Workshops that make their own jigs, fixtures and spare parts want plastic parts strong enough to replace machined aluminium. They need a floor-standing, enclosed 3D printer that lays filled nylon and, in chosen layers, continuous carbon fibre. It prints unattended through weekends and stands between benches, so all daily work is done from the front. Its users have no training in machine guarding. Nylon spoils in damp air, so changing one spool must not expose the others.

The plastic comes as 1.75 mm filament on spools 200 mm in diameter and 68 mm wide, with a 52 mm bore, holding 800 cm³ each. The fibre is a 0.5 mm strand on spools of 134 × 34 mm with a 32 mm bore.

The maker builds machines from sheet and machined metal. It will make 600 a year and can pay for at most eight costly dedicated tools.

| Need | Target or limit |
|---|---|
| Part size, in both materials | at least 320 × 250 × 250 mm |
| Part mass | up to 5 kg |
| Layers, from existing print settings | 0.125 and 0.25 mm |
| Head speed | at least 250 mm/s |
| Nozzle, bed, chamber | 270, 90, 50 °C |
| Ready to print | within 30 min |
| Plastic carried | at least 2.5 dm³ |
| Outside, shut | at most 850 wide × 750 deep × 1300 mm high |
| Mass without spools | at most 130 kg |
| Supply | 230 V, at most 8 A |
| Opening the enclosure | one hand, under 40 N; stays where it is let go |
| Safety | EN 60204-1; opening it stops motion and heat; a power cut must not drop the part |
| Works cost | at most €9,000 |

## Design

## What the figures ask for

2.5 dm³ of plastic at 0.8 dm³ a spool means four spools, changed over without a person. The bed carries a 5 kg part (49 N) and its own plate, heater and skirt, about 5.7 kg (56 N). Both nozzles must reach the whole part.

## Fitting it between two benches

| Question | Chosen | Alternative, and why it loses |
|---|---|---|
| Fore-and-aft motion | Beam carries the head over a still bed | Moving bed: plate and travel take at least 2 × 250 mm of the 750 mm, before any wall or drive; it also shakes a 5 kg part |
| Spools | Drawer under the chamber | Beside the chamber: adds a 128 mm bay to the width between the benches, while the height limit leaves room underneath |
| Bed lift | Two arms from a carriage behind the rear wall | Guides on both sides: stiffer, but two screws to keep in step, and rails in hot, dusty air |
| Holding the build sheet | Vacuum | Edge clips: the head's underside passes less than 3 mm above the sheet |
| Frame | Folded steel, located by two milled plates | Welded tube: must be machined after welding, which costs more |

The milled gantry and foot plates set the frame's inside width at 724 mm. The folded cross panels are 723 mm wide, and peel shims fill the rest, so the width of these panels need not be accurate.

## Lifting a bed from one side

A ball screw of 5 mm lead on a 200-step motor moves 0.025 mm a step, so the layers are exactly 5 and 10 steps. The screw can run backwards: the part and about 10 kg of bed, arms and carriage give 147 N × 5 mm / 2π = 117 N·mm. The motor therefore has a power-off brake.

The rail blocks sit 72 mm apart. Plate and part, 105 N at 312 mm from the screw, load each block with 105 × 312 / 72 / 2 = 228 N. Each 6061 arm is 16 mm thick and 32 mm deep along its front run. With a 5 kg part in the middle of the bed, each front spring passes about 13 N of it to its arm, which bends there by 13 × 292³ / (3 × 69,000 × 43,700) = 0.036 mm. Guide play and the carriage's twist add to this and are to be tested.

Three screws draw the plate down against die springs. Each is squeezed by 7.5 mm at 13 N/mm, or 97.5 N. A 5 kg part centred 20 mm outside a front spring in both directions puts about 70 N on it, with the plate's own weight, so the plate stays seated. A nozzle collision can still push it down.

The vacuum grooves cover about 8,000 mm². At 0.6 bar they hold the sheet with 480 N.

## Two nozzles and a strand that must be cut

A 5 mm screw would need 3,000 rpm for 250 mm/s, where a stepper has little torque left. Belts need 375 rpm in X (20 teeth) and 250 rpm in Y (30 teeth). One double-shaft motor drives both Y belts, which keeps the beam's ends in step.

The nozzles are 26 mm apart, so X travels 452 mm to give both of them 426 mm. They work at one height. The fibre hot end floats on a wave washer: with its set screw eased it settles on the bed, and is then locked.

At 270 °C the PTFE liners must stay out of the hot zone. They end in the heat sinks, above titanium heat breaks. A neck 3.8 mm across with a 2 mm bore, 3 mm long, passes 0.0067 × 8.2 × 210 / 3 = 3.8 W; stainless steel would pass more than twice that.

A solenoid blade cuts the fibre where it leaves a close guide. Below the cut the way widens from 1.0 to 1.1 to 1.2 mm, so a cut end meets no ledge.

## Keeping a weekend's nylon dry

Each spool has its own moulded bay, lid and foam gasket, squeezed from 3 to 2 mm. The drawer travels 400 mm, which brings the bays' rear rims 74 mm in front of the machine. Each bay has a feeder, and a block behind the chamber merges the four strands into one tube. A light barrier sees a strand's tail, and the next bay takes over.

One feeder layout serves six places: four bays, the fibre and the head. That saves design and stock cost.

## Heat within 8 A

The bed has 500 W. Its 4.6 kg plate needs 4.6 × 0.9 × 70 = 290 kJ for 90 °C, or 10 minutes without losses. Two 250 W heaters with fans warm the chamber air. With the 24 V supply the total is about 1,400 W. The Z drive stands behind the rear wall, whose arm slots have brushes. A shield and foam baffles keep heat from the Y motor.

## A front that anyone may open

A clear visor wraps the front and swings up 97°. Its weight asks 9 to 17 N·m. Two hinges give 13 N·m of spring and 13 N·m of friction, so the 4 N·m of imbalance can't move it. Once the visor moves, the hand needs at most (13 + 4) / 0.62 m = 27 N. The first pull is harder: (13 + 9 − 13) / 0.62 = 15 N, plus the interlock's magnetic catch. A 40 N catch would add 40 × 0.57 / 0.62 = 37 N and take the pull to about 50 N, over the limit of 40 N. The interlock therefore has a 20 N catch, and the first pull is 15 + 20 × 0.57 / 0.62 = 33 N. This pull, and whether so light a catch still shuts the visor tightly on its seals, must be tested.

The visor's interlock and the stop button each have two channels to a safety relay. It drops two contactors in series, which feed the heaters and drives.

## Making 600 a year

| Pieces | Material | Process, and what it asks |
|---|---|---|
| Base pan, side frames, deck | steel DC01, 2 mm | laser, brake; bend reliefs, clinched nuts |
| Side panels, hood, top cover, rear panel, rear wall | aluminium 5052-H32, 2 mm | laser, brake |
| Visor | acrylic, 6 mm | draped hot over a form, annealed; bends in one direction |
| Console, bays, deck cover, intake hood | PC-ABS V0 | injection moulding; draft, 2.5 to 3 mm walls |
| Bay lids; spool hubs | PC; acetal | injection moulding |
| Gantry and bed plates | aluminium tooling plate | milling, the gantry plate from a laser-cut blank |
| Beam, carriages, arms, feeder blocks and levers | aluminium 6061-T6 | milling |
| Heat breaks; nozzles | titanium grade 5; tool steel H13 | turning |
| Cutter block; blade | nitriding steel 41CrAlMo7; tool steel O1 | milled, nitrided, honed; turned, hardened, ground |
| Gaskets and insulation | foam | die cutting |

The outer skin is about 3 m². In 2 mm steel it would add 3 × (15.7 − 5.4) = 31 kg and take the machine to 140 kg, so it is aluminium. The frame stays steel.

Motors, rails, ball screw, belts, hinges, drawer slides, heaters, fans, pump, computer and safety gear are bought.

## Order of building

1. Base pan, feet and side frames.
2. Z stage and gantry, each built and aligned on the bench, then slid in.
3. Electrics tray, rear wall, deck and columns.
4. Bed, then head.
5. Drawer with bays and console.
6. Hood, side panels, top cover, rear panel and visor; then safety tests and calibration.

## Check against the brief

| Target | Verdict |
|---|---|
| Part size | Met: both nozzles cover 400 × 306 mm of the build sheet, with 310 mm of height, over the 320 × 250 × 250 mm asked |
| Part mass | Met for the springs; sag with guide play to be tested |
| Layers | Met: whole motor steps |
| Head speed | To be tested; drives chosen for 300 mm/s |
| Temperatures | To be tested |
| Ready in 30 min | To be tested; chamber losses are unknown |
| Plastic carried | Met: 3.2 dm³, at least 2.5 needed |
| Spools kept dry separately | Four separate bays; sealing to be tested |
| Outside | Met: 760 × 647 × 1169 mm, over the stop button; limit 850 × 750 × 1300 mm |
| Mass | Met: 109 kg of 130 kg |
| Supply | Met by rated power: 1,400 / 230 = 6.1 A of 8 A at a power factor of one; the heaters' 4.3 A leave the 24 V supply 3.7 A, to be confirmed from its data sheet; inrush of the cold PTC air heaters to be tested |
| Opening | Met by calculation: 33 N at the first pull, then 27 N, and it stays where it is let go; the first pull and the shutting on the seals to be tested |
| Safety, power cut | To be tested, including the brake, which must hold over 117 N·mm; the drawer has no interlock, so its feeders' wheels need a cover or a switch |
| Dedicated tools | Met: six moulds, eight allowed; foam dies and the visor's form are cheap |
| Works cost | Not costed; served by the folded frame, steppers and shared feeder layout; parts and hours must be summed before release |
| Strength like machined aluminium | Not shown; printed samples to be tested |
| Unattended weekends | Spool changeover and heater cut-out to be tested over one |
| Daily work from the front | Met for spools, fibre, parts and controls, not for the main switch |

Trade-offs I accept:

- The cut lies 103 mm above the nozzle tip, so no fibre path can be shorter than that.
- The idle nozzle passes over the fresh layer at working height; if trials show scars, one hot end needs a lift.
- The bed hangs from one side.
- The X motor rides on the beam in warm air; its temperature in a 50 °C chamber is to be measured.

Still open: the main switch is at the rear, 64 mm above the floor, though the daily work is at the front. EN 60204-1 wants the disconnector easy to reach, 0.6 to 1.9 m up. The switch must move there, or the mains plug be shown to serve instead.

design.py (build123d, millimetres) builds the pieces and their assembly, and ends with product, the parts list, where each made piece names the folder of its shop programs. Its other words: bodies: what moves as one, the first standing still; joins: how the copies of a body hold; joints: a tree, each at 0 in the pose drawn; stops: copies that meet at the end of a range; couples: gears, screws, belts and cables; followers: pushed along until they touch; springs: their two ends; cables: drawn only; order: each copy with the way it comes from, and how far; show: about six seconds of the product at work; bends: pressed aside as the other moves; limbs: a latch, tab or flap that bends as part of its piece; carries: the load of its use; yearly: how many are made in a year; spec: the ratings, loads, sizes and flows of such a product; drives: what moves each axis; tools: tool points with their payload; harnesses: wires and cables with their ends, holds and runs, cut to length. Part 1 of 8:

FILE: design.py
"""Enclosed filament printer that lays continuous fibre: 375 x 300 x 300 build space, four spool bays."""
from collections import namedtuple
from functools import cache
from math import ceil, copysign, cos, pi, radians, sin, tan

from build123d import *


# Frame and skin pieces have their origin on the floor under the middle; the others at the datum of their module.

# ---- Standard parts that the pieces are drawn round
NEMA17, NEMA23, NEMA23_W, NEMA23_L, MOTOR_FLANGE = 31, 47.14, 56.4, 56, 5  # hole squares, and the case of the larger motor
NEMA17_BORE, NEMA17_FREE, NEMA23_BORE = 22.1, 22.5, 38.2
NUT_BORE, NUT_CIRCLE, NUT_FLANGE, SUPPORT_BORE, SUPPORT_CIRCLE = 28.05, 38, 10, 36, 44  # ball nut 16 and bearing unit FK 12
SEAT_608, SEAT_6000 = (22, 23), (26, 27.2)  # bearing seats with their grooves DIN 472
X_RAIL, Y_RAIL, Z_RAIL = (12, 8), (15, 10), (15, 15)  # width and height
X_BLOCK_L, Y_BLOCK_L, Z_BLOCK_L = 45, 59, 61
X_BLOCK_H, Y_BLOCK_H, Z_BLOCK_H = 13, 16, 28  # from the rail's seat
DOWEL_D, DOWEL_FREE, IDLER_PIN, PINCH_PIN, PRESS = 4, 4.05, 5, 3, 0.02  # a pressed pin's hole is reamed under by PRESS
PULLEY_SCREW, COUPLING_SCREWS, FORK_GAP = 9.5, (-7, 7), 12.6  # set screws from the middle; room for an idler
FITTING_THREAD, FITTING_DEPTH, FITTING_L, STRAND_BORE, FUNNEL_D = 5, 6, 15, 2.1, 3  # push-in fittings M5, and the way of filament 1.75
FUNNEL_L = FUNNEL_D / 2 / tan(radians(30))

# ---- Body
HALF_W, HALF_D, HEIGHT, CORNER_R = 380, 320, 1169, 64
SKIN, STEEL, LINER, PAN_T, SIDE_FOAM, TOP_FOAM, BED_FOAM = 2, 2, 1.5, 2, 10, 6, 3  # sheet thicknesses
FOOT_H, FOOT_X, FOOT_Y = 30, HALF_W - CORNER_R, HALF_D - CORNER_R
PAN_Z = FOOT_H + SKIN + PAN_T  # top of the base pan
OPENING = 294.5  # half width between the corner pillars
SEAM_Z, FLOOR_Z, GRIP_Z = 497, 523, 514  # under the visor, chamber floor, top of the grip recess
MOULD_WALL, DECK_WALL, ROOT_R, RIB_DRAFT, DECK_Z = 2.5, 3, 0.7, 0.6, 512
DECK_BOSS_X, DECK_BOSS_Y = (225, 75), (-225, -80, 75)
GRIP_Y = -241  # back of the grip recess
BOSS_D, BOSS_CORE, INSERT_BOSS, INSERT_D, INSERT_L = 7.5, 2.9, 9, 5, 8  # for tapping screws 3.5 and inserts M4
HOOD_X, HOOD_Y, HOOD_Z, HOOD_R, HOOD_END = 366, -306, 928, 50, 30
NOTCH_X, NOTCH_Z = 162, 1021  # top corner of the hood's 45 degree notch
FRAME_X = HOOD_X - SKIN  # outside of a side frame
INNER_X = FRAME_X - STEEL
# Rear wall, electrics tray and deck plate are narrower than the frame; they lie on its left side, and shims peeled to suit fill the right
SHIM_T = 1
FRAME_FRONT, FRAME_BACK, FRAME_TOP = -254, 294, 1164
FOOT_BLOCK_W, FOOT_BLOCK_L, FOOT_BLOCK_T = 35, 2 * (FRAME_BACK - FOOT_Y), 10  # it spreads a foot's load over the base pan
FLANGE_X, TOP_FLANGE_X, REAR_FLANGE_X, MARGIN = 340, 322, 266, 9  # edges of a side frame's flanges; from an edge to its screws
COVER_LIP, LIP_X = 16, REAR_FLANGE_X - 4  # the folded edges of top cover and base pan
PANEL_FOOT_X, PANEL_TOP_X, PANEL_TOP_Y, WALL_FLANGE = 360, 343, (-40, 248), 21  # flanges of side panels, drawer walls and plenum
PANEL_SCREW_Z, PANEL_SUNK = 65, 6.72  # a side panel comes off sideways, after three flush screws low in its face and three on top
WALL_Y, WALL_BOTTOM = 170, 468  # chamber side of the rear wall
BAY_Y, BULKHEAD_Y = WALL_Y + SKIN, WALL_Y + 24  # where the rear bay begins, and where its walls' flanges end
LEAN, SKEW = 10, 25  # the columns lean back, and their faces turn inward
COLUMN_X, COLUMN_Y, COLUMN_TOP, COLUMN_R = 249, -180, 925, 20
COLUMN_FOOT = FLOOR_Z + 0.5  # clear of the deck cover
NOSE_Y, NOSE_END = -312, COLUMN_Y + 13  # where the deck cover's skirt begins and ends
SLOT_W, SLOT_Z = 36, (526, COLUMN_TOP + 0.5)

# ---- Visor
VISOR_T, VISOR_SWING = 6, 97
SEAL_W, SEAL_T, SEAL_GIVE = 12, 10, 2.5  # the wings' rear edges press into the seals
SEAL_TOP, BROW_SEAL = 1125, (9, 6)  # the seal along the visor's top edge wipes onto the hood, and meets them at the pivots
SUNK_HEAD, BUSH_HEAD, BUSH_D = 9, 11.5, 6.5  # nylon bushes keep the screws' cones off the acrylic
PIVOT_Y, PIVOT_Z, PIVOT_FREE = -103, 1118, 18
WING_R = HEIGHT - PIVOT_Z
HUB_D, HUB_T, HUB_CIRCLE, HINGE_CIRCLE, HINGE_END, HUB_PLAY = 76, 7, 56, 68, (16, 8), 0.05
INTERLOCK_AT = Pos(359, -187.5, FLOOR_Z)
KEY_X, KEY_Z = 4.5, (9, 41)  # the slot that takes the visor's tongue
INTERLOCK_LEAD = -4.5

# ---- Air
DUCT_X, DUCT_Y, DUCT_KNEE, DUCT_BOTTOM = 218, -42, 867, 838
OUTLET_Y, OUTLET_Z = 70, 896  # middle of a duct's slots
WIPER_X, WIPER_Y, WIPER_TOP, FIN_X, FIN_Y, FIN_TOP = -226, 16, 939, (-279, -246), -30, 936.5  # the wiper on the left duct, and its bracket's fin
INTAKE_X, INTAKE_NOSE, INTAKE_Y, INTAKE_TOP = 85, 65, 100, 550
THROAT, THROAT_Y = (80, 48), 136  # the opening under the intake hood
INTAKE_SPACER = 16  # under each of its two bosses
PLENUM_X, RISER_X, RISER_W, RISER_D, RISER_Z, STUD_Z = 260, 217, 82, 66, 472, (543, 892)
HEATER_Z, SENSOR_Z, SENSOR_Y, STUD_PITCH = 700, 498, BAY_Y + 8, 126
RISER_AT = [Pos(s * RISER_X, BAY_Y, 0) for s in (-1, 1)]
AIR_FAN, AIR_FAN_T, AIR_FAN_HOLES, AIR_FAN_Y, AIR_FAN_Z, RISER_SEAM = 60, 25, 50, 32, 590, 0.4  # a fan on a baffle under each heater
AIR_FAN_AT = [at * Pos(0, AIR_FAN_Y, AIR_FAN_Z) for at in RISER_AT]

# ---- Fibre bay
RECESS_X, RECESS_Z, RECESS_END = -285, (673, 837), 158
FIBRE_Y, FIBRE_Z, FIBRE_D, FIBRE_W, WOUND_D = -26, 743, 134, 34, 108
FIBRE_BORE, FLANGE_D, FLANGE_T, FELT_T, FELT_GIVE, SPINDLE_L, MAGNET_D, MAGNET_T = 32, 44, 2, 2.3, 0.3, 22, 12, 3
FIBRE_SEAT, MAGNET_POCKET = FLANGE_T + FELT_T - FELT_GIVE, MAGNET_D + 0.2
FIBRE_AT = Location(Plane((RECESS_X, FIBRE_Y, FIBRE_Z), z_dir=(1, 0, 0)))

# ---- Gantry
PLATE_Z, PLATE_TOP, PLATE_FRONT, WINDOW_X = 929, 944, -262, 280
GANTRY_WINDOW_Y = (208, 266)  # the looms rise through two windows in the plate
BEAM_X, BEAM_Y, BEAM_BACK, BEAM_Z, BEAM_TOP = 320, -128, -98, 946, 997
BEAM_MID = (BEAM_Y + BEAM_BACK) / 2
BEAM_WEB, BEAM_FLANGE, BEAM_RIB, BEAM_BAY = 10, 5, 7, 134  # the beam is pocketed from behind
X_RAIL_X, X_RAIL_Z, X_RAIL_L, X_RAIL_HOLES = 12.5, 972, 500, 20  # mini rail 12
# The head overhangs its block to the left, so that both nozzles run onto the wiper
X_BLOCK_X, X_REACH, X_STOP_Z, HEAD_REBATE = 24, (-238, 214), (985, 951.5), (16.5, 4)
Y_RAIL_X, Y_RAIL_Y, Y_RAIL_L, Y_RAIL_HOLES, Y_RANGE = 305, -34, 390, 10, (-74, 232)  # mini rail 15
CARRIAGE_Z, CARRIAGE_T, CARRIAGE_L = PLATE_TOP + Y_BLOCK_H, 8, 60
BEAM_SEAT = CARRIAGE_Z + CARRIAGE_T
BELT_PITCH, BELT_W, BELT_T, TOOTH_W, TOOTH_H, X_TEETH, Y_TEETH = 2, 9, 0.6, 1, 0.8, 20, 30  # GT2; BELT_T is the backing behind the teeth
X_PULLEY_D, Y_PULLEY_D = (round(n * BELT_PITCH / pi - 0.51, 1) for n in (X_TEETH, Y_TEETH))
X_BELT_Y, X_BELT_Z, X_MOTOR_X, X_MOTOR_Z, X_IDLER_X = -121, 1005.5, 300, 1024, -285
Y_BELT_X, Y_SHAFT_Y, Y_IDLER_Y, Y_BEARING_X, Y_COUPLING_X = 342, 235, -247, (318, 110), 52.5
Y_SHAFT_Z, Y_SHAFT_L = BEAM_SEAT + BELT_T + Y_PULLEY_D / 2, Y_BELT_X - Y_COUPLING_X + 7.5
BUFFER_D, BUFFER_H = 10, 22
HOME_TIP, HOME_H, HOME_FOOT, HOME_STROKE = 20, 5, 3, 2  # reach and height of a home switch's plunger
HOME_REACH = HOME_TIP - HOME_STROKE / 2  # at the end stop it is half pressed
ANGLE_T, MOUNT_W, X_MOUNT_HALF, CLAMP_T, FORK_FOOT, PILLOW_FOOT = 4, 60, 22, 4, 6, 8  # motor angles, belt clamps, feet of forks and pillow blocks
# The Y belt guards leave the forks' screws free and, with the beam on its front stops, those of the belt clamps
GUARD_X, GUARD_Y, GUARD_Z, GUARD_FLANGE = 329.5, (-178, 282), 1001.5, 22
SHIELD_Y, BAFFLE_W = BAY_Y + 4, 92  # shield and baffles keep the chamber's heat from the Y drive
BRACKET_Y, BRACKET_TOP = BEAM_BACK + ANGLE_T, 1115  # conduit bracket behind the X motor
TENSION_GAP, LUG_T, FORK_SLOT, X_FORK_TOP, Y_FORK_W = 3, 5, (4.5, 8.5), 9.5, 24  # the idler forks and their take-up
X_FORK_SCREW, TENSION_PIN = -18, (20, 7)  # the X fork is jacked off a pin in the beam: its length and depth
TOP_BEARING_Z = PLATE_Z + 3

# ---- Head; its datum lies in the middle of the cover's width, at the nozzles' tips
HEAD_X, HEAD_Y, TIP_Z = 8, -165, 938
HEAD_AT = Pos(HEAD_X, HEAD_Y, TIP_Z)
HEAD_HALF, HEAD_LOW, HEAD_TOP, COVER_CHAMFER, COVER_BROW = 41.5, 9, 86, 1, 4
COVER_Y, BODY_Y, HEAD_PLATE_Y = -27, -15, 16  # front faces
HEAD_EARTH = (-53, HEAD_PLATE_Y, 73)  # the screw on the plate's left ear; its lead drains the strands' static charge
HEAD_BACK = BEAM_Y - X_BLOCK_H - HEAD_Y  # top of the mini block 12
BELT_RUN = X_BELT_Y - X_PULLEY_D / 2 - HEAD_Y  # toothed side of the belt's front run
CLAMP_X, CLAMP_L, CLAMP_Z = 46, 24, (61.5, 84)  # the belt's ends are clamped in the middle of the head plate and on its right ear
CLAMP_AT = [HEAD_AT * Pos(x, 0) for x in (0, CLAMP_X)]
CAMERA_X, LASER_X = -56, 68
AIR_WINDOW, AIR_X, AIR_Z = (14, 24), 26, 62  # in the head plate
HEAD_ROOM, LEAD_HOLE, SLEEVE_D = 33.5, (-2, 53), 5.5  # half width inside the body; way of the leads to camera and laser
NOZZLE_X, FAN_X, FAN_Z, FAN_SIZE, FAN_HOLES, GRILLE_T = (-11, 15), (-24.5, 22.5), 64, 30, 24, 2
NOZZLE_HEX = (7, 2, 5)  # across flats, from, to
SHOE_HALF, SHOE_Z, FOIL, NOZZLE_HOLE = 27, 2.5, 0.5, 12  # floor of the nozzle shield
BLADE_BORE, BLADE_D, BLADE_L, BLADE_FLAT, BLADE_EDGE, BLADE_SHANK = 4, 3.96, 17, 0.9, -1.96, 2.9
BLOCK_Z, BREAK_Z, SINK_Z, SINK_BORE, FIN_GAP, LINER_BORE, LINER_FREE, LINER_SEAT = 5.5, 11.5, 19.5, 12, 2.5, 4.1, 4.5, 36
HOT_THREAD, THREAD_LEAD, MELT_BORE, BLOCK_HALF, NOZZLE_NECK = 6, 0.6, 2, 10, (4.6, 6.5)
BREAK_THREADS, SINK_SOCKET = ((0, 5), (SINK_Z - BREAK_Z, 19)), 14
# The plastic hot end seats on a ring. The fibre hot end has a wave washer there: with its set screw eased, this presses it
# down on the bed, which is raised to the plastic nozzle
SINK_RING, SINK_FLOAT, HEAD_ROOF = 1, 0.5, 9
CUTTER_Z, CUTTER_END, CUTTER_TOP, CUTTER_STROKE, SOLENOID_D, SOLENOID_L = 101, 33, 114, 2, 25, 40
# The fibre's way widens from liner to heat break to nozzle, so that a cut end meets no ledge
FIBRE_WAY, FIBRE_BREAK_BORE, FIBRE_GUIDE, FIBRE_MOUTH, LINER_TOP = 1, 1.1, 1.2, 1.6, CUTTER_Z - 3.5
HEAD_BOARD, HEAD_BOARD_Z, MAST_TOP = (80, 50), 168, 203
CARTRIDGE_Y, PROBE_Y, BLOCK_H = 7.5, -5.8, 11
HOT_END_AT = [HEAD_AT * Pos(x, 0, 0) for x in NOZZLE_X]
SINK_RING_AT = [at * Pos(0, 0, HEAD_TOP - HEAD_ROOF - SINK_RING) for at in HOT_END_AT]
CUTTER_AT = HEAD_AT * Location(Plane((CUTTER_END, 0, CUTTER_Z), x_dir=(0, -1, 0), z_dir=(1, 0, 0)))
CUTTER_PIN_AT = HEAD_AT * Location(Plane((22, -4, CUTTER_Z - 2), z_dir=(0, 1, 0)))
X_RANGE = tuple(x - HEAD_X for x in X_REACH)

# ---- Bed and Z stage; the bed's datum is the middle of its top
BED_W, BED_D, BED_R, BED_T, BED_LIP, BED_Y, BED_TOP = 424, 348, 20, 12, 4, -86, 628.5
BED_AT = Pos(0, BED_Y, BED_TOP)
SKIRT_INSET, SKIRT_Z, SHEET_T, BED_CHAMFER = 3, 573.5, 0.5, 0.8
GROOVE_W, GROOVE_D, GROOVES, BED_GROOVE, BED_PORT = 380, 304, 9, (2, 0.8), (60, 152)
ARM_X, ARM_T, ARM_HEEL, ARM_Z, ARM_TOP, ARM_FRONT = 129, 16, 535, SKIRT_Z + LINER, 607, -212
CROSS_Y, CROSS = 40, 20
BED_POINTS = [(-ARM_X, -200), (ARM_X, -200), (0, CROSS_Y)]
# The bed stands on three springs, drawn down by its levelling screws; from about 200 N it gives way to a nozzle, by 5
BED_SPRING_D, BED_SPRING_SEAT, BED_SPRING_Z = 10, 10.5, ARM_TOP - 15
# Skirt and tray hang from the plate and move with it, clear of the arms
HANGERS = [(s * x, y - BED_Y) for s in (-1, 1) for x, y in ((ARM_X, -232), (ARM_X - 20, 60))]
HANGER_L, HANGER_STUD, HANGER_WASHER, ARM_FREE = 40, 7, 1.5, 3
BED_SPRING_AT = [Pos(x, y, BED_SPRING_Z) for x, y in BED_POINTS]
Z_RAIL_X, POST_Y, POST, Z_RAIL_Z, Z_RAIL_L, Z_RAIL_HOLES = 85, 232, 30, 696, 460, 8  # rail 15
Z_BLOCK_Z, SLIDE_Z, SLIDE_T = (507, 579), 478, 12
SLIDE_Y = POST_Y - Z_BLOCK_H  # top of the square blocks 15
SCREW_Y, SCREW_LEAD, NUT_Z = 226, 5, 520  # ball screw 16 x 5
FOOT_PLATE_Y, FOOT_PLATE_Z, FOOT_PLATE_TOP, Z_MOTOR_Z, Z_COUPLING_Z = (190, 266), 440, 455, 391, 413
FOOT_PLATE_MID, PLATE_MID = (FOOT_PLATE_Z + FOOT_PLATE_TOP) / 2, (PLATE_Z + PLATE_TOP) / 2
LAYER, NOZZLE_GAP = 0.25, 0.1  # the bed is levelled hot, so far under the nozzles, with the carriage on its upper stop
Z_RANGE = (FOOT_PLATE_TOP + BUFFER_H - SLIDE_Z, TIP_Z - BED_TOP - SHEET_T - NOZZLE_GAP)
SLIDE_TOP = PLATE_Z - BUFFER_H - Z_RANGE[1]
# Z homes downward, away from the head; the upper switch checks the count in the last millimetre
STRIKER_D, STRIKER_SPACER = 8.5, 5  # the carriage itself passes 4.5 behind the switches
STRIKER_Z = STUD_Z[1] - HOME_REACH - STRIKER_D / 2 - Z_RANGE[1]
Z_SWITCH_Z = (STUD_Z[1], STRIKER_Z + Z_RANGE[0] - STRIKER_D / 2 - HOME_REACH)

# ---- Drawer; the console's datum is the middle of its face's lower edge
DRAWER_X, DRAWER_TRAVEL = 292.5, 400
CONSOLE_Z, CONSOLE_H, CONSOLE_DEPTH, CONSOLE_TILT = 362.5, 104.5, 16, 15
FRONT_R, CONSOLE_GAP, APRON, FLANGE_TOP = 11, 0.7, 28, 327  # the console reaches down behind the drawer front's round corners, to its side flanges
CARRIER_Z, CARRIER_TIE_Z, TRAY_TIE_X = 262, 295, 268  # lower edge of the console's carrier, and the way of its leads
CONSOLE_AT = Pos(0, -HALF_D, CONSOLE_Z) * Rot(90 - CONSOLE_TILT, 0, 0)
SCREEN, CONTROL_V, STOP_X, STOP_STROKE, USB = (155, 88), 51, 185, 4, 10
FRONT_SCREW_X, CONSOLE_BOSS_X, CONSOLE_BOSS_V = 273, (110, 265), (20, 85)
RUNNER_Z, RUNNER_Y, RUNNER_L, RUNNER_T, RUNNER_WEB = 205, -61, 450, 12.7, 2
TRAY_X, TRAY_Z, TRAY_TOP, TRAY_Y = OPENING - RUNNER_T, 170, 240, (-288, 109)
TUB_W, TUB_L, TUB_H, TUB_R, TUB_RIM, LID_H, GASKET_T, DRAFT = 112, 236, 220, 16, 8, 27, 3, 1.5
BAY_PITCH, TUB_Y, SPOOL_Z, SPOOL_D, SPOOL_W, SPOOL_BORE = 136, -120, 135, 200, 68, 52
# A spool turns on an axle that its cradles hold by two flats. Feeding winds a power spring in the right hub until its outer coil slips,
# after seven turns; it then winds back six, which are 3.4 m of strand on a full spool
AXLE_D, AXLE_L, AXLE_FLATS, HUB_BORE, HUB_X, HUB_COLLAR, CRADLE_X = 8, 90, 6, 8.3, SPOOL_W / 2 + 0.2, 4, 40
DRUM_D, REWIND_X, REWIND_W, REWIND_T, REWIND_COILS, AXLE_SLOT = 47, 25.5, 10, 0.25, 17, (3, 1.2)
BAY_XS = [(k - 1.5) * BAY_PITCH for k in range(4)]
BAY_AT = [Pos(x, TUB_Y, TRAY_Z) for x in BAY_XS]
RIM_Y = TUB_L / 2 + TUB_RIM
LID_Z = TUB_H + 2  # the shut lid squeezes the gasket by a third
LID_PIVOT, LID_REST, HINGE_X, LIP_H = (RIM_Y + 5.5, LID_Z), 22, 27.5, 24
PIN_SEAT, PIN_FREE, TONGUE_Y, TONGUE_W, TONGUE_ROOT, HOOK, HOOK_WINDOW = 3, 3.2, -RIM_Y - 0.3, 16, 44, 2.4, 5.3
RAMP, RAMP_FALL, LATCH_SWING = 1.8, 1.4, 9  # the hook's ramp draws the lid onto its gasket
SHELF_Y, SHELF_Z, SHELF_HALF, SHELF_FOOT = 55, 216, 28, 49
TUBE_LUG_Y, TUBE_LUG_W, TUBE_LUG_Z = 148, 24, 206  # the shelf's lugs, which carry the guide tubes
# A light barrier on each bay's clear inlet tube sees the strand's tail 47 before the wheel, which can then still draw the strand back
RUNOUT_Y, RUNOUT_FOOT, STRIP_Z, STRIP_SCREW_Y = 8, 2.5, SHELF_Z + STEEL + LINER, 39
RUNOUT_AT = [Pos(x, RUNOUT_Y, STRIP_Z) for x in BAY_XS]

# ---- Feeder, used in the four bays, the fibre bay and the head; its datum is the middle of the motor's face
FEEDER, FEEDER_TOP, STRAND_X, STRAND_Z, WHEEL_D, IDLER_X = 42, 16, 6.8, 10.5, 12, 12.5
LEVER_PIVOT, SPRING_X, SPRING_L, KNURL = (NEMA17 / 2, NEMA17 / 2), -13, 23, (8, 13)
FEEDER_BASE, JAW, LEVER_FACE, PIVOT_BORE, SPRING_SEAT = 5, 10, 9, 4.6, 8  # block and lever stand JAW from the wheel's axis
TYRE_D, PINCH_D = 14, 10  # the fibre is fed by a soft tyre
FIBRE_IDLER_X = (TYRE_D + PINCH_D) / 2
GUIDE_TIP, GUIDE_COLLAR, FITTING_STUD = 4, 4, 4  # a close guide leads the fibre from just behind the nip to its tube
LEVER_Z, PADDLE_H = (FEEDER_BASE + 0.1, FEEDER_TOP - 0.1), 9
TUBE_D, STRAND_H = 4, SHELF_Z + STRAND_Z - TRAY_Z  # guide tube, and its height over a bay's floor
BAY_OUTLET = TUB_L / 2 - (TUB_H - STRAND_H) * tan(radians(DRAFT))  # outside of the wall where the tube leaves a bay
FEEDER_AT = [
    *[Pos(x + STRAND_X, SHELF_Y, SHELF_Z) * Rot(0, 0, 180) for x in BAY_XS],
    Location(Plane((RECESS_X - SKIN, 117, 797), x_dir=(0, 0, 1), z_dir=(1, 0, 0))),
    HEAD_AT * Pos(NOZZLE_X[0] - STRAND_X, STRAND_Z, 118) * Rot(90, 0, 0),
]
PINCH_AT = [at * Pos(FIBRE_IDLER_X if k == 4 else IDLER_X, 0, STRAND_Z) for k, at in enumerate(FEEDER_AT)]
INLINE_X, INLINE_Z, INLINE_L, INLINE_H, INLINE_FOOT = 170, 1100, 70, 30, 3  # fibre sensor and filament buffer, in the tubes to the head
FEELER_D, FEELER_REACH = 3, 7.8  # the ball of a filament switch stands in the bore, and the strand lifts it by 0.5 or more
MERGER_AT, MERGER_W, MERGER_H, MERGER_T, EYE_Z = Pos(302, BAY_Y, 700), 48, 110, 16, 13
CHANNEL_Z, CHANNEL_W, CHANNEL_D, NECK_Z, NECK_W = (22, 100), 2.5, 2.2, 92, 2  # the four filaments' channels run together into a neck
MERGER_STEP, MERGER_FUNNEL = (MERGER_T + CHANNEL_D) / 2, 3.8

# ---- Electrics; the tray's datum lies on its rear face, with +z toward the rear and +y up
TRAY_AT = Location(Plane((0, BAY_Y, 0), x_dir=(-1, 0, 0), z_dir=(0, 1, 0)))
REAR_AT = Pos(0, FRAME_BACK - BAY_Y, 0) * TRAY_AT
MOTION_BOARD, COMPUTER, BOARD_T, BOARD_GAP = (200, 130), (100, 72), 1.6, 6
BOARD_R, BOARD_HOLE, BOARD_INSET = 2, 3.2, 4
MOTION_AT, COMPUTER_AT = TRAY_AT * Pos(-160, 350, BOARD_GAP), TRAY_AT * Pos(-200, 110, BOARD_GAP)
HEAD_BOARD_AT = HEAD_AT * Location(Plane((0, STRAND_Z + BOARD_GAP, HEAD_BOARD_Z), x_dir=(-1, 0, 0), z_dir=(0, 1, 0)))
SUPPLY_AT, DIN_AT, PUMP_AT = (TRAY_AT * Pos(at) for at in ((160, 350, SKIN), (150, 145, 0), (-50, 110, 0)))
SUPPLY_PLATE, PUMP_BASE = (190, 142), (110, 64, 8)  # supply and pump unscrew from the rear
INLET_AT, BREAKER_AT, NETWORK_AT = (REAR_AT * Pos(u, 64) for u in (210, 140, -210))
SOCKET, SOCKET_FLANGE, INLET_DEPTH, BREAKER_DEPTH, NETWORK_DEPTH = (28, 22), 3, 55, 35, 30
SUPPLY, LAMP, SUPPLY_SCREWS = (215, 115, 30), (480, 16, 9), (100, 9.5, 18)  # the last: place, pitch and height of the supply's terminals
RailUnit = namedtuple("RailUnit", "w h depth poles tiers")  # it has tiers of terminals above and below; tier 0 is next to the tray
TERMINALS, CONTACTOR, SAFETY, RELAY = RailUnit(52, 56, 48, 10, 2), RailUnit(45, 70, 75, 3, 2), RailUnit(22.5, 96, 105, 4, 3), RailUnit(22.5, 80, 95, 2, 2)
TIER_STEP, TIER_RISE, TAB_PITCH, TAB_L = 7, 14, (14, 11), 8  # and the tabs 6.3 of inlet and main switch
COMPUTER_PORTS = {"link": (32, 10.2, 7.2), "network": (12, 11.9, 6.9), "screen": (-10, 8.4, 2.8), "usb": (-28, 10, 4.8)}  # place and opening
PORT_H, HEADER_H, PLUG_WINDOW = 8.5, 6, (18, 12)  # height of the computer's ports and of an XH header; a sheet's opening for its plug
FAN_AT, REAR_FAN_HOLES, REAR_FAN_T, DIN_L = REAR_AT * Pos(-160, 350), 71.5, 25, 280
TRUNK_L, TRUNK, TRUNK_Z, TRUNK_PITCH = 640, 40, 245, 12.5  # slotted wiring duct across the tray
# Clips and clamps: bore, height of its middle, number and size of the screws. What flexes is clamped with two screws
Clip = namedtuple("Clip", "d rise screws thread")
CLIPS = {"Y clamp": Clip(17, 11.5, 2, 4), "X clamp": Clip(13, 7.5, 2, 4), "Bed clamp": Clip(11, 8.5, 2, 4), "Drawer clamp": Clip(16, 9, 2, 4),
         "Loom clip": Clip(13, 7.5, 1, 4), "Lead clip": Clip(4, 3, 1, 3)}
CLIP_T, CLIP_PITCH, TIE_H, LOOM_D = 1.5, 10, 4.5, 20  # a clip's foot, its screws, a tie mount's saddle and the bore of the large grommets
REACH = {piece: clip.d / 2 + 6 for piece, clip in CLIPS.items()}  # from a clip's screws to its bundle
LEAD_Z, LAMP_LEAD_X, HEATER_LEAD_Z, Z_LEAD_X, Z_LEAD_TIES = 478, 335, HEATER_Z - 65, 42, (585, 720, 855)  # ways to interlock, lamp, heaters and Z switches
# The leads of heater and fan enter a riser through its sides; the bed's lines rise beside it and hang from a clamp on its back
RISER_LEAD_Y, RISER_LEAD_TIE, RISER_TIE_Y, RISER_CLIP_Z = 22, 594, 52, 765
BED_BRACKET_X, BED_BRACKET_Z, BED_PATCH = (103, 120), 580, (24, 5, 8)  # the conduit's bracket on the Z carriage; where the mat's leads leave it
ARM_TIES = {"heel": (160, SLIDE_TOP), "top": (105, ARM_TOP)}  # a tie passes through the arm under each of these
HEAD_LEAD_X, HEAD_EAR_X, HEAD_BRIDGES = 29.5, 50, {"left": (-50, 125), "right": (18, 122), "cutter": (50, 140)}  # tie bridges of the extruder bracket
BEAM_BRIDGE = (285, 1090)  # and that of the conduit bracket
Y_TROUGH_AT, Y_TROUGH_L = Pos(339, 0, GUARD_Z) * Rot(0, 0, 90), 340  # the Y conduit rolls in a trough on the right belt guard
GROMMET_FREE = 14  # a sheet that lies over a grommet's rim is cut so wide
LOOM_X, LOOM_Z = 275, 66  # the drawer's loom leaves the rear bay here
GANTRY_LOOM_X, SENSOR_LOOM_X, HEATER_LOOM_X = 334, 349, (-330, 275)  # the looms that rise behind the chamber
# The drawer's loom rolls in an upright U, between a clamp in a trough and one under the tray
LOOM_FLOOR, LOOM_TROUGH_Y, LOOM_CLIP_Y, DRAWER_CLIP_Y = PAN_Z + 6 + LINER, (-283, -78), -120, 88
TROUGH_X, TROUGH_W, TROUGH_H, TROUGH_Z, X_CLIP_X = 225, 22, 12, BEAM_TOP + 25, 238  # the X conduit rolls in a trough over the belt
X_LOOP_Y, X_LOOP_Z, Y_CLIP = BRACKET_Y - CLIPS["X clamp"].rise, TROUGH_Z + 10, (297, -123)
# Connectors of the two boards
MOTION_PLUGS = {
    **{name: (x, -57) for name, x in zip(("bay 4", "bay 3", "bay 2", "bay 1", "fibre"), range(-78, 50, 30))},
    **{name: (x, -57) for name, x in zip(("computer", "pump", "y home", "bed sensor", "relays"), range(-63, 60, 30))},
    **{name: (x, 57) for name, x in zip(("x motor", "y motor", "z motor"), range(-78, 0, 30))},
    **{name: (x, 57) for name, x in zip(("x home", "lamp", "z brake"), range(-63, 0, 30))},
    **{name: (x, 57) for name, x in zip(("head", "fan", "sensor 2", "z home", "sensor 1"), range(16, 85, 16))},
    **{f"filament {k + 1}": (-93, 18 - 12 * k) for k in range(4)},
    "buffer": (-93, 30), "fibre sensor": (-93, -30), "z top": (93, 50), "air fans": (93, 37), "vacuum": (93, -29), "guard": (93, -42),
    "run-out": (56, -4), "safety": (92, -14), "supply": (92, 18),
}
HEAD_PLUGS = {
    **{name: (x, -20) for name, x in zip(("fan 2", "heater 2", "probe 2", "probe 1", "heater 1", "fan 1"), range(-25, 30, 10))},
    "laser": (-35.5, -4), "cutter": (-35.5, 7), "camera": (35.5, -8), "extruder": (35.5, 7), "supply": (-23, 18.5),
}


def lean(z):
    """How far the columns have leant back at height z."""
    return (z - FLOOR_Z) * tan(radians(LEAN))


def wing_edge(z):
    """The y of the visor's slanted rear edge at height z."""
    return PIVOT_Y + WING_R / cos(radians(LEAN)) + lean(z) - lean(PIVOT_Z)


def facing(at, way, along=None):
    return Location(Plane(at, x_dir=along, z_dir=way))


def spaced(count, pitch):
    return [(k - (count - 1) / 2) * pitch for k in range(count)]


def corners(w, h, z=0):
    return [(x, y, z) for x in spaced(2, w) for y in spaced(2, h)]


def circle(d, count, z=0, start=0):
    return [(d / 2 * cos(a), d / 2 * sin(a), z) for a in (radians(start + 360 * k / count) for k in range(count))]


UP, DOWN, FRONT, BACK, LEFT, RIGHT = (0, 0, 1), (0, 0, -1), (0, -1, 0), (0, 1, 0), (-1, 0, 0), (1, 0, 0)
SIDES = (-1, 1)
HERE = Location()

# ---- Places of the repeated pieces
FOOT_AT = [Pos(x, s * FOOT_Y) * Rot(0, 0, 90 - 90 * s) for x in spaced(2, 2 * FOOT_X) for s in SIDES]
Y_CLAMP_SCREWS = spaced(2, 16)
Y_CLAMP_GROOVES = [[(x, y, 0) for x in spaced(2, BELT_W)] for y in spaced(16, BELT_PITCH)]
X_CLAMP_GROOVES = [[(x, BELT_RUN, X_BELT_Z - TIP_Z + z) for z in spaced(2, BELT_W)] for x in spaced(CLAMP_L // BELT_PITCH, BELT_PITCH)]
BED_GROOVES = [
    *[[(x, y, 0) for x in spaced(2, GROOVE_W)] for y in spaced(GROOVES, GROOVE_D / (GROOVES - 1))],
    *[[(x, y, 0) for y in spaced(2, GROOVE_D)] for x in spaced(2, GROOVE_W)],
]
WALL_AT = [Pos(s * OPENING, RUNNER_Y, 0) * Rot(0, 0, 90 - 90 * s) for s in SIDES]
RUNNER_AT = [facing((s * OPENING, RUNNER_Y, RUNNER_Z), (-s, 0, 0), BACK) for s in SIDES]
HINGE_AT = [facing((s * INNER_X, PIVOT_Y, PIVOT_Z), (s, 0, 0), UP) for s in SIDES]
HINGE_CASE_AT = [at * Rot(0, 0, -s * VISOR_SWING / 2) for s, at in zip(SIDES, HINGE_AT)]
HUB_FACE = HALF_W - VISOR_T - INNER_X
BAFFLE_AT = [Pos(0, SHIELD_Y - TOP_FOAM / 2) * Rot(0, 0, 90 - 90 * s) for s in SIDES]
POST_AT = [facing((s * Z_RAIL_X, POST_Y, Z_RAIL_Z), FRONT, UP) for s in SIDES]
Z_BLOCK_AT = [at * Pos(z - Z_RAIL_Z, 0) * Rot(0, 0, turn) for at in POST_AT for z, turn in zip(Z_BLOCK_Z, (180, 0))]
SENSOR_AT = [at * facing((0, RISER_D, SENSOR_Z), BACK) for at in RISER_AT]  # in the air that comes back from the chamber
SCREW_AT = Pos(0, SCREW_Y, 0)
ARM_AT = [Pos(s * ARM_X, 0, 0) for s in SIDES]
Y_RAIL_AT = [facing((s * Y_RAIL_X, Y_RAIL_Y, PLATE_TOP), UP, BACK) for s in SIDES]
Y_BLOCK_AT = [at * Pos(BEAM_MID - Y_RAIL_Y, 0) for at in Y_RAIL_AT]
CARRIAGE_AT = [Pos(s * Y_RAIL_X, BEAM_MID, CARRIAGE_Z) * Rot(0, 0, 90 - 90 * s) for s in SIDES]
Y_CLAMP_AT = [Pos(s * Y_BELT_X, BEAM_MID, BEAM_SEAT + BELT_T) for s in SIDES]
Y_FORK_AT = [Pos(s * Y_BELT_X, Y_IDLER_Y, PLATE_TOP) for s in SIDES]
PILLOW_AT = [Pos(s * x, Y_SHAFT_Y, PLATE_TOP) * Rot(0, 0, 90 - 90 * s * out) for x, out in zip(Y_BEARING_X, (1, -1)) for s in SIDES]
Y_BEARING_AT = [at * facing((-3.5, 0, Y_SHAFT_Z - PLATE_TOP), RIGHT, UP) for at in PILLOW_AT]
Y_LINE_AT = [facing((0, Y_SHAFT_Y, Y_SHAFT_Z), (s, 0, 0), UP) for s in SIDES]
Y_PULLEY_AT = [facing((s * Y_BELT_X, Y_SHAFT_Y, Y_SHAFT_Z), (-s, 0, 0), UP) for s in SIDES]
Y_IDLER_AT = [facing((s * Y_BELT_X, Y_IDLER_Y, Y_SHAFT_Z), RIGHT, BACK) for s in SIDES]
Y_MOTOR_AT = Y_LINE_AT[1] * Pos(0, 0, NEMA23_L / 2)
Y_COUPLING_AT = [at * Pos(0, 0, Y_COUPLING_X) for at in Y_LINE_AT]
Z_SHAFT_AT = SCREW_AT * Rot(0, 0, 90)  # flats and set screws face the rear
Z_MOTOR_AT, Z_COUPLING_AT = SCREW_AT * Pos(0, 0, Z_MOTOR_Z), Z_SHAFT_AT * Pos(0, 0, Z_COUPLING_Z)
X_RAIL_AT = facing((X_RAIL_X, BEAM_Y, X_RAIL_Z), FRONT, RIGHT)
X_BLOCK_AT = X_RAIL_AT * Pos(HEAD_X + X_BLOCK_X - X_RAIL_X, 0)
X_MOTOR_AT = facing((X_MOTOR_X, X_BELT_Y, X_MOTOR_Z), DOWN, FRONT)
X_PULLEY_AT, X_IDLER_AT = facing((X_MOTOR_X, X_BELT_Y, X_BELT_Z), UP, FRONT), Pos(X_IDLER_X, X_BELT_Y, X_BELT_Z)
TENSION_PIN_AT = Pos(X_IDLER_X + X_FORK_SCREW, BEAM_MID, BEAM_TOP - TENSION_PIN[1])
INLINE_AT = [facing((s * INLINE_X, SHIELD_Y + LINER, INLINE_Z), BACK, (s, 0, 0)) for s in SIDES]
HEAD_FAN_AT = [HEAD_AT * facing((x, COVER_Y + GRILLE_T, FAN_Z), FRONT, RIGHT) for x in FAN_X]
BUFFER_AT = [
    Pos(45, SLIDE_Y - 6, FOOT_PLATE_TOP), facing((45, SLIDE_Y - 6, PLATE_Z), DOWN),
    *[Pos(s * x, BEAM_MID + end + k * (CARRIAGE_L + BUFFER_D) / 2, PLATE_TOP) for s in SIDES for k, x, end in zip(SIDES, (324, 326), Y_RANGE)],
    *[facing((x + s * (HEAD_HALF + BUFFER_D / 2), BEAM_Y, z), FRONT) for s, x, z in zip(SIDES, X_REACH, X_STOP_Z)],
]
HOME_AT = [
    X_RAIL_AT * Pos(X_REACH[0] + X_BLOCK_X - X_RAIL_X - X_BLOCK_L / 2 - HOME_REACH, -12),
    facing((-Y_RAIL_X - 11.5, BEAM_MID + Y_RANGE[1] + Y_BLOCK_L / 2 + HOME_REACH, PLATE_TOP), UP, FRONT),
    *[facing((0, SENSOR_Y, z), BACK, way) for z, way in zip(Z_SWITCH_Z, (DOWN, UP))],
]
MOTION_HOLES, COMPUTER_HOLES, HEAD_HOLES = (corners(w - 2 * BOARD_INSET, h - 2 * BOARD_INSET) for w, h in (MOTION_BOARD, COMPUTER, HEAD_BOARD))
MOTION_HOLES += [(-3, y, 0) for y in spaced(2, 72)]  # these posts bear the push of plugs and fuses
BOARD_HOLES = {"motion board": (MOTION_AT, MOTION_HOLES), "computer": (COMPUTER_AT, COMPUTER_HOLES), "head board": (HEAD_BOARD_AT, HEAD_HOLES)}
# Flush studs keep the chamber's walls smooth: eight in the rear wall, then two in each column
STUD_AT = [
    *[facing((x, WALL_Y, z), BACK) for z in Z_SWITCH_Z for x in spaced(2, STUD_PITCH)],
    *[facing((s * (RISER_X + k * (RISER_W / 2 + 10)), y, z), BACK) for k, y in zip(SIDES, (WALL_Y, WALL_Y - SKIN)) for s in SIDES for z in STUD_Z],
]
STUD_NUT_AT = [at * Pos(0, 0, BAY_Y + LINER - at.position.Y) for at in STUD_AT]
MERGER_PORTS = spaced(4, 11)
MERGER_NECK = [[(0, MERGER_STEP, z) for z in (NECK_Z, CHANNEL_Z[1] - 1.2)]]
AXLE_SLOT_LINE = [[(AXLE_D / 2, 0, REWIND_X + z) for z in spaced(2, REWIND_W)]]
FITTING_AT = [
    *[at * facing((STRAND_X, -FEEDER / 2, STRAND_Z), FRONT) for at in FEEDER_AT],
    *[MERGER_AT * facing((x, MERGER_T / 2, 0), DOWN) for x in MERGER_PORTS], MERGER_AT * Pos(0, MERGER_T / 2, MERGER_H),
    HOT_END_AT[1] * Pos(0, 0, CUTTER_TOP),
    *[at * facing((STRAND_X, FEEDER / 2, STRAND_Z), BACK) for at in FEEDER_AT],
]
INLET_FITTING_AT = FITTING_AT[12:]
FITTED = [k for k in range(1, len(FITTING_AT) + 1) if k != 6]  # the head's extruder takes the heat sink's liner in its outlet, with no fitting
BAY_OUTLET_AT = facing((0, BAY_OUTLET, STRAND_H), BACK)
EYE_AT = [MERGER_AT * facing((x, MERGER_T, EYE_Z), BACK) for x in MERGER_PORTS]
BED_EARTH = (-BED_PORT[0], BED_PORT[1])
BED_EARTH_AT = BED_AT * facing((*BED_EARTH, -BED_T), DOWN)
HANGER_AT = [BED_AT * facing((*at, -BED_T - HANGER_WASHER), DOWN) for at in HANGERS]
MOTOR_HEADER_AT = {length: facing((0, -FEEDER / 2, 10 - length), FRONT, RIGHT) for length in (25, 40)}
LARGE_HEADER_AT, INLINE_HEADER_AT = facing((NEMA23_W / 2, 0, 10 - NEMA23_L), RIGHT, BACK), Pos(0, 0, INLINE_H + 10)
PUMP_HEADER_AT, LAMP_HEADER_AT = facing((25, 22, 20), BACK, RIGHT), facing((LAMP[0] / 2, 0, LAMP[2] / 2), RIGHT, BACK)
# Each motor is turned so that its socket faces its loom
X_CASE_AT, FEED_MOTOR_AT = X_MOTOR_AT * Rot(0, 0, -90), [at * Rot(0, 0, turn) for at, turn in zip(FEEDER_AT, (0, 0, 0, 0, 90, -90))]
MAINS_TABS = corners(*TAB_PITCH)


def clip_at(piece, under, way, toward):
    """The place of a clip's screws, for a bundle that lies over a point of the face."""
    return facing(under, way, toward) * Pos(-REACH[piece], 0)


CLIP_AT = {name: (piece, host, clip_at(piece, *place)) for name, (piece, host, *place) in {
    "tray clip": ("Loom clip", "Electrics tray-1", (GANTRY_LOOM_X, BAY_Y, 428), BACK, RIGHT),
    **{f"wall clip {k}": ("Loom clip", "Rear wall-1", (GANTRY_LOOM_X, BAY_Y, z), BACK, RIGHT) for k, z in enumerate((630, 840), 1)},
    "guard clamp": ("Y clamp", "Belt guard right-1", (Y_TROUGH_AT.position.X, 190, GUARD_Z), UP, LEFT),
    "beam y clamp": ("Y clamp", "Conduit bracket-1", (*Y_CLIP, BRACKET_TOP), UP, RIGHT),
    "beam x clamp": ("X clamp", "Conduit bracket-1", (X_CLIP_X, BRACKET_Y, X_LOOP_Z), FRONT, DOWN),
    "head clamp": ("X clamp", "Extruder bracket-1", (HEAD_X - 6, X_LOOP_Y, TIP_Z + MAST_TOP - STEEL), DOWN, BACK),
    "trough clamp": ("Drawer clamp", "Loom trough-1", (LOOM_X, LOOM_CLIP_Y, LOOM_FLOOR), UP, RIGHT),
    "drawer clamp": ("Drawer clamp", "Drawer tray-1", (LOOM_X, DRAWER_CLIP_Y, TRAY_Z - LINER), DOWN, RIGHT),
    **{name: clip for k, s in enumerate(SIDES, 1) for name, *clip in (
        (f"riser clamp {k}", "Bed clamp", f"Riser-{k}", (s * (RISER_X + REACH["Bed clamp"]), BAY_Y + RISER_D, RISER_CLIP_Z), BACK, (s, 0, 0)),
        (f"bed clamp {k}", "Bed clamp", f"Bed loom bracket-{k}", (s * BED_BRACKET_X[1], BAY_Y + RISER_D + CLIPS["Bed clamp"].rise, BED_BRACKET_Z), (s, 0, 0), FRONT),
        (f"lead clip {k}", "Lead clip", "Head plate-1", (HEAD_X + s * HEAD_LEAD_X, HEAD_Y + HEAD_BACK, TIP_Z + HEAD_TOP - 6), BACK, (s, 0, 0)))},
}.items()}
BED_BRACKET_AT = [Pos(0, SLIDE_Y, BED_BRACKET_Z) * Rot(0, 90 - 90 * s, 0) for s in SIDES]
CAP_AT = [facing((0, 0, FOOT_H + STEEL / 2), (0, 0, sx * sy), (sx, 0, 0)) for sx in SIDES for sy in SIDES]

# ---- Screws: each row gives the kind and, for each screw, the place where its head bears, with +z out of the head
# The screws of the interlock's tongue, Z stage, gantry, head and feeders go in with medium thread-locker, but for those of the hot ends
Row = namedtuple("Row", "kind seats")
CAP_HEAD = {3: 5.5, 4: 7, 5: 8.5, 6: 10}


def row(kind, way, points, places=(HERE,)):
    return Row(kind, [at * facing(p, way) for at in places for p in points])


def both(kind, way, points):
    """A row on the left side and its mirror image on the right; way and points are those of the right side."""
    return Row(kind, [facing((s * x, y, z), (s * way[0], *way[1:])) for s in SIDES for x, y, z in points])


ROWS = {
    "frame foot": both("Button screw M5x6", UP, [(FLANGE_X + MARGIN, y, PAN_Z + STEEL) for y in spaced(4, 150)]),
    "drawer wall foot": row("Button screw M5x6", UP, [(MARGIN - WALL_FLANGE, y, PAN_Z + STEEL) for y in spaced(3, 190)], WALL_AT),
    "drawer wall top": row("Button screw M5x6", UP, [(MARGIN - WALL_FLANGE, y, DECK_Z) for y in spaced(2, 270)], WALL_AT),
    "deck": both("Button screw M5x8", RIGHT, [(FRAME_X, y, DECK_Z - 15) for y in (-130, 10, 150)]),
    "rear wall": both("Button screw M4x8", RIGHT, [(FRAME_X, BULKHEAD_Y - MARGIN, z) for z in (495, 700, 905)]),
    "electrics tray": both("Button screw M4x8", RIGHT, [(FRAME_X, BULKHEAD_Y - MARGIN, z) for z in (75, 245, 415)]),
    "foot plate": both("Button screw M5x12", RIGHT, [(FRAME_X, SCREW_Y + y, FOOT_PLATE_MID) for y in (-18, 26)]),
    "gantry side": both("Button screw M5x12", RIGHT, [(FRAME_X, y, PLATE_MID) for y in (50, 160, 270)]),
    "gantry ledge": both("Button screw M5x12", DOWN, [(FLANGE_X + MARGIN, y, PLATE_Z - STEEL) for y in (-185, -135)]),
    "wall strip": both("Button screw M5x12", FRONT, [(x, WALL_Y - SKIN, PLATE_MID) for x in (63, 166, 247)]),
    "chamber heater": row("Button screw M4x6", BACK, [(0, RISER_D + 0.5, HEATER_Z + z) for z in spaced(2, 60)], RISER_AT),
    "fan baffle": Row("Button screw M3x6", [at * facing((s * RISER_W / 2, y, -11), (s, 0, 0)) for at in AIR_FAN_AT for s in SIDES for y in spaced(2, 30)]),
    "air fan": row("Cap screw M3x30", UP, corners(AIR_FAN_HOLES, AIR_FAN_HOLES, AIR_FAN_T), AIR_FAN_AT),
    "merger": row("Cap screw M3x16", BACK, [(x, MERGER_STEP + STEEL, sum(CHANNEL_Z) / 2) for x in spaced(2, 36)], [MERGER_AT]),
    "plenum": both("Button screw M4x6", DOWN, [(PLENUM_X + WALL_FLANGE - MARGIN, y, DECK_Z - STEEL - LINER) for y in (115, 155)]),
    "deck cover": both("Tapping screw 3.5x9.5", DOWN,
                       [(x, y, DECK_Z - STEEL) for y, xs in zip(DECK_BOSS_Y, (DECK_BOSS_X, DECK_BOSS_X[:1], DECK_BOSS_X)) for x in xs]),
    "intake": both("Cap screw M4x25", DOWN, [(52, THROAT_Y, FLOOR_Z - DECK_WALL)]),
    "interlock": row("Button screw M3x8", DOWN, [(0, y, -DECK_WALL) for y in spaced(2, 7)], [INTERLOCK_AT]),
    "column": both("Button screw M4x8", RIGHT, [(HOOD_X, COLUMN_Y + 48 + lean(z), z) for z in (550, 725, 900)]),
    "fin": row("Button screw M3x6", FRONT, [(FIN_X[1] - 5, FIN_Y, FIN_TOP - 4.5)]),
    "wiper": row("Button screw M3x6", UP, [(WIPER_X, FIN_Y + y, COLUMN_TOP + LINER) for y in (12, 28)]),
    "fibre spindle": row("Button screw M5x12", DOWN, [(0, 0, -SKIN)], [FIBRE_AT]),
    "hood": both("Button screw M4x6", RIGHT, [(HOOD_X, y, z) for y in (-20, HOOD_END - 12) for z in (1040, 1140)]),
    "visor": row("Countersunk screw M4x12", UP, circle(HUB_CIRCLE, 4, HUB_FACE + VISOR_T, 45), HINGE_AT),
    # The interlock's tongue is screwed through the visor, so that it can't stay behind in the switch
    "tongue": row("Countersunk screw M4x12", RIGHT, [(HALF_W - INTERLOCK_AT.position.X, -21, sum(KEY_Z) / 2 + z) for z in spaced(2, 18)], [INTERLOCK_AT]),
    "visor hub": row("Set screw M4x5", BACK, [(0, (HINGE_END[1] - HUB_PLAY) / 2 + 5, HUB_FACE - HUB_T / 2)], HINGE_AT),
    "side panel foot": both("Countersunk screw M3x8", RIGHT, [(HALF_W, y, PANEL_SCREW_Z) for y in spaced(3, 215)]),
    "side panel top": both("Button screw M4x6", UP, [(PANEL_TOP_X + 8, y, FRAME_TOP + SKIN) for y in (-15, 105, 225)]),
    "pillar cap": both("Button screw M4x10", DOWN, [(FOOT_X + x, y, FOOT_H) for y in spaced(2, 560) for x in spaced(2, 22)]),
    "top cover": both("Button screw M4x6", UP, [(TOP_FLANGE_X + 10, y, FRAME_TOP + SKIN) for y in (-240, 10, 270)]),
    "rear panel": both("Button screw M4x6", BACK, [(REAR_FLANGE_X + 14, FRAME_BACK + SKIN, z) for z in (110, 450, 795, 1140)]),
    "rear fan": row("Button screw M4x35", UP, corners(REAR_FAN_HOLES, REAR_FAN_HOLES, SKIN), [FAN_AT]),
    "inlet": row("Button screw M3x8", UP, [(x, 0, SOCKET_FLANGE) for x in spaced(2, 40)], [INLET_AT, BREAKER_AT, NETWORK_AT]),
    "supply": row("Button screw M4x6", DOWN, corners(150, 50, -SKIN), [SUPPLY_AT]),
    "supply plate": row("Button screw M4x6", UP, corners(170, 129), [SUPPLY_AT]),
    "pump": row("Cap screw M4x12", UP, corners(100, 54, PUMP_BASE[2]), [PUMP_AT]),
    "din rail": row("Button screw M4x6", UP, [(x, 0, 1) for x in spaced(2, DIN_L - 16)], [DIN_AT]),
    **{name: row("Button screw M3x6", UP, [(x, y, BOARD_T) for x, y, _ in holes], [at]) for name, (at, holes) in BOARD_HOLES.items()},
    **{name: row(f"Button screw M{CLIPS[piece].thread}x6", UP, [(0, y, CLIP_T) for y in spaced(CLIPS[piece].screws, CLIP_PITCH)], [at])
       for name, (piece, _, at) in CLIP_AT.items()},
    "loom trough": row("Button screw M4x6", LEFT, [(OPENING - LINER, y, LOOM_FLOOR + 16) for y in (-260, -95)]),
    "bed loom bracket": row("Button screw M4x8", BACK, [(BED_BRACKET_X[0] + 6, STEEL, z) for z in spaced(2, 18)], BED_BRACKET_AT),
    "bed earth": row("Button screw M4x6", UP, [(0, 0, 0.5)], [BED_EARTH_AT]),
    # Z stage
    "z rail": row("Cap screw M4x16", UP, [(x, 0, 9.5) for x in spaced(Z_RAIL_HOLES, 60)], POST_AT),
    "post foot": both("Cap screw M5x20", DOWN, [(Z_RAIL_X + x, POST_Y + 18, FOOT_PLATE_Z + 5.5) for x in spaced(2, 16)]),
    "post top": both("Cap screw M5x20", UP, [(Z_RAIL_X + x, POST_Y + 18, PLATE_TOP - 5.5) for x in spaced(2, 16)]),
    "z block": row("Cap screw M4x16", UP, corners(26, 26, Z_BLOCK_H + SLIDE_T), Z_BLOCK_AT),
    "nut block": both("Cap screw M5x20", FRONT, [(20, SLIDE_Y - SLIDE_T, NUT_Z + z) for z in (20, 33)]),
    "ball nut": row("Cap screw M5x20", DOWN, circle(NUT_CIRCLE, 4, NUT_Z - NUT_FLANGE, 45), [SCREW_AT]),
    # This screw's head presses the two Z switches
    "striker": row("Cap screw M5x16", FRONT, [(0, SLIDE_Y - SLIDE_T - STRIKER_SPACER, STRIKER_Z)]),
    "screw support": row("Cap screw M4x16", UP, circle(SUPPORT_CIRCLE, 4, FOOT_PLATE_TOP + 6, 45), [SCREW_AT]),
    "z motor": row("Cap screw M4x60", DOWN, corners(NEMA23, NEMA23, -MOTOR_FLANGE), [Z_MOTOR_AT]),
    "z coupling": row("Set screw M4x5", RIGHT, [(x, 0, z) for x, z in zip((8.5, 9.5), COUPLING_SCREWS)], [Z_COUPLING_AT]),
    "arm": row("Cap screw M6x25", BACK, [(0, SLIDE_Y, z) for z in range(ARM_HEEL + 8, ARM_TOP, 23)], ARM_AT),
    "cross bar": both("Cap screw M4x25", RIGHT, [(ARM_X + ARM_T / 2, CROSS_Y + y, ARM_TOP - CROSS / 2) for y in spaced(2, 10)]),
    "bed": row("Cap screw M4x35", DOWN, [(x, y, ARM_TOP - CROSS) for x, y in BED_POINTS]),  # they level it, by 1 each way
    "skirt": row("Button screw M5x12", DOWN, [(x, BED_Y + y, SKIRT_Z) for x, y in HANGERS]),
    # Gantry
    "y rail": row("Cap screw M3x12", UP, [(x, 0, 5.5) for x in spaced(Y_RAIL_HOLES, 40)], Y_RAIL_AT),
    "y block": row("Cap screw M3x8", UP, corners(25, 25, 20.5), Y_BLOCK_AT),
    "y clamp": row("Cap screw M3x12", UP, [(x, 0, CLAMP_T) for x in Y_CLAMP_SCREWS], Y_CLAMP_AT),
    "y fork": row("Cap screw M4x12", UP, [(x, 25, FORK_FOOT) for x in spaced(2, 15)], Y_FORK_AT),  # a key passes on each side of the belt
    "y tension": row("Set screw M3x8", FRONT, [(0, PLATE_FRONT - Y_IDLER_Y - TENSION_GAP - LUG_T, -6.5)], Y_FORK_AT),
    "pillow": row("Cap screw M4x16", UP, [(0, y, PILLOW_FOOT) for y in spaced(2, 44)], PILLOW_AT),
    "y mount": row("Cap screw M4x12", UP, [(48, Y_SHAFT_Y + y, PLATE_TOP + ANGLE_T) for y in spaced(2, 40)]),
    "y motor": row("Cap screw M4x10", DOWN, corners(NEMA23, NEMA23, -MOTOR_FLANGE), [Y_MOTOR_AT]),
    "y coupling": row("Set screw M4x5", RIGHT, [(8.5, 0, z) for z in COUPLING_SCREWS], Y_COUPLING_AT),
    "y pulley": row("Set screw M4x5", RIGHT, [(8.5, 0, PULLEY_SCREW)], Y_PULLEY_AT),
    "shield": row("Button screw M4x8", UP, [(x, BAY_Y + 17, PLATE_TOP + LINER) for x in spaced(4, 190)]),
    "belt guard": both("Button screw M4x6", RIGHT, [(FRAME_X, y, GUARD_Z + 13) for y in (45, 155, 265)]),
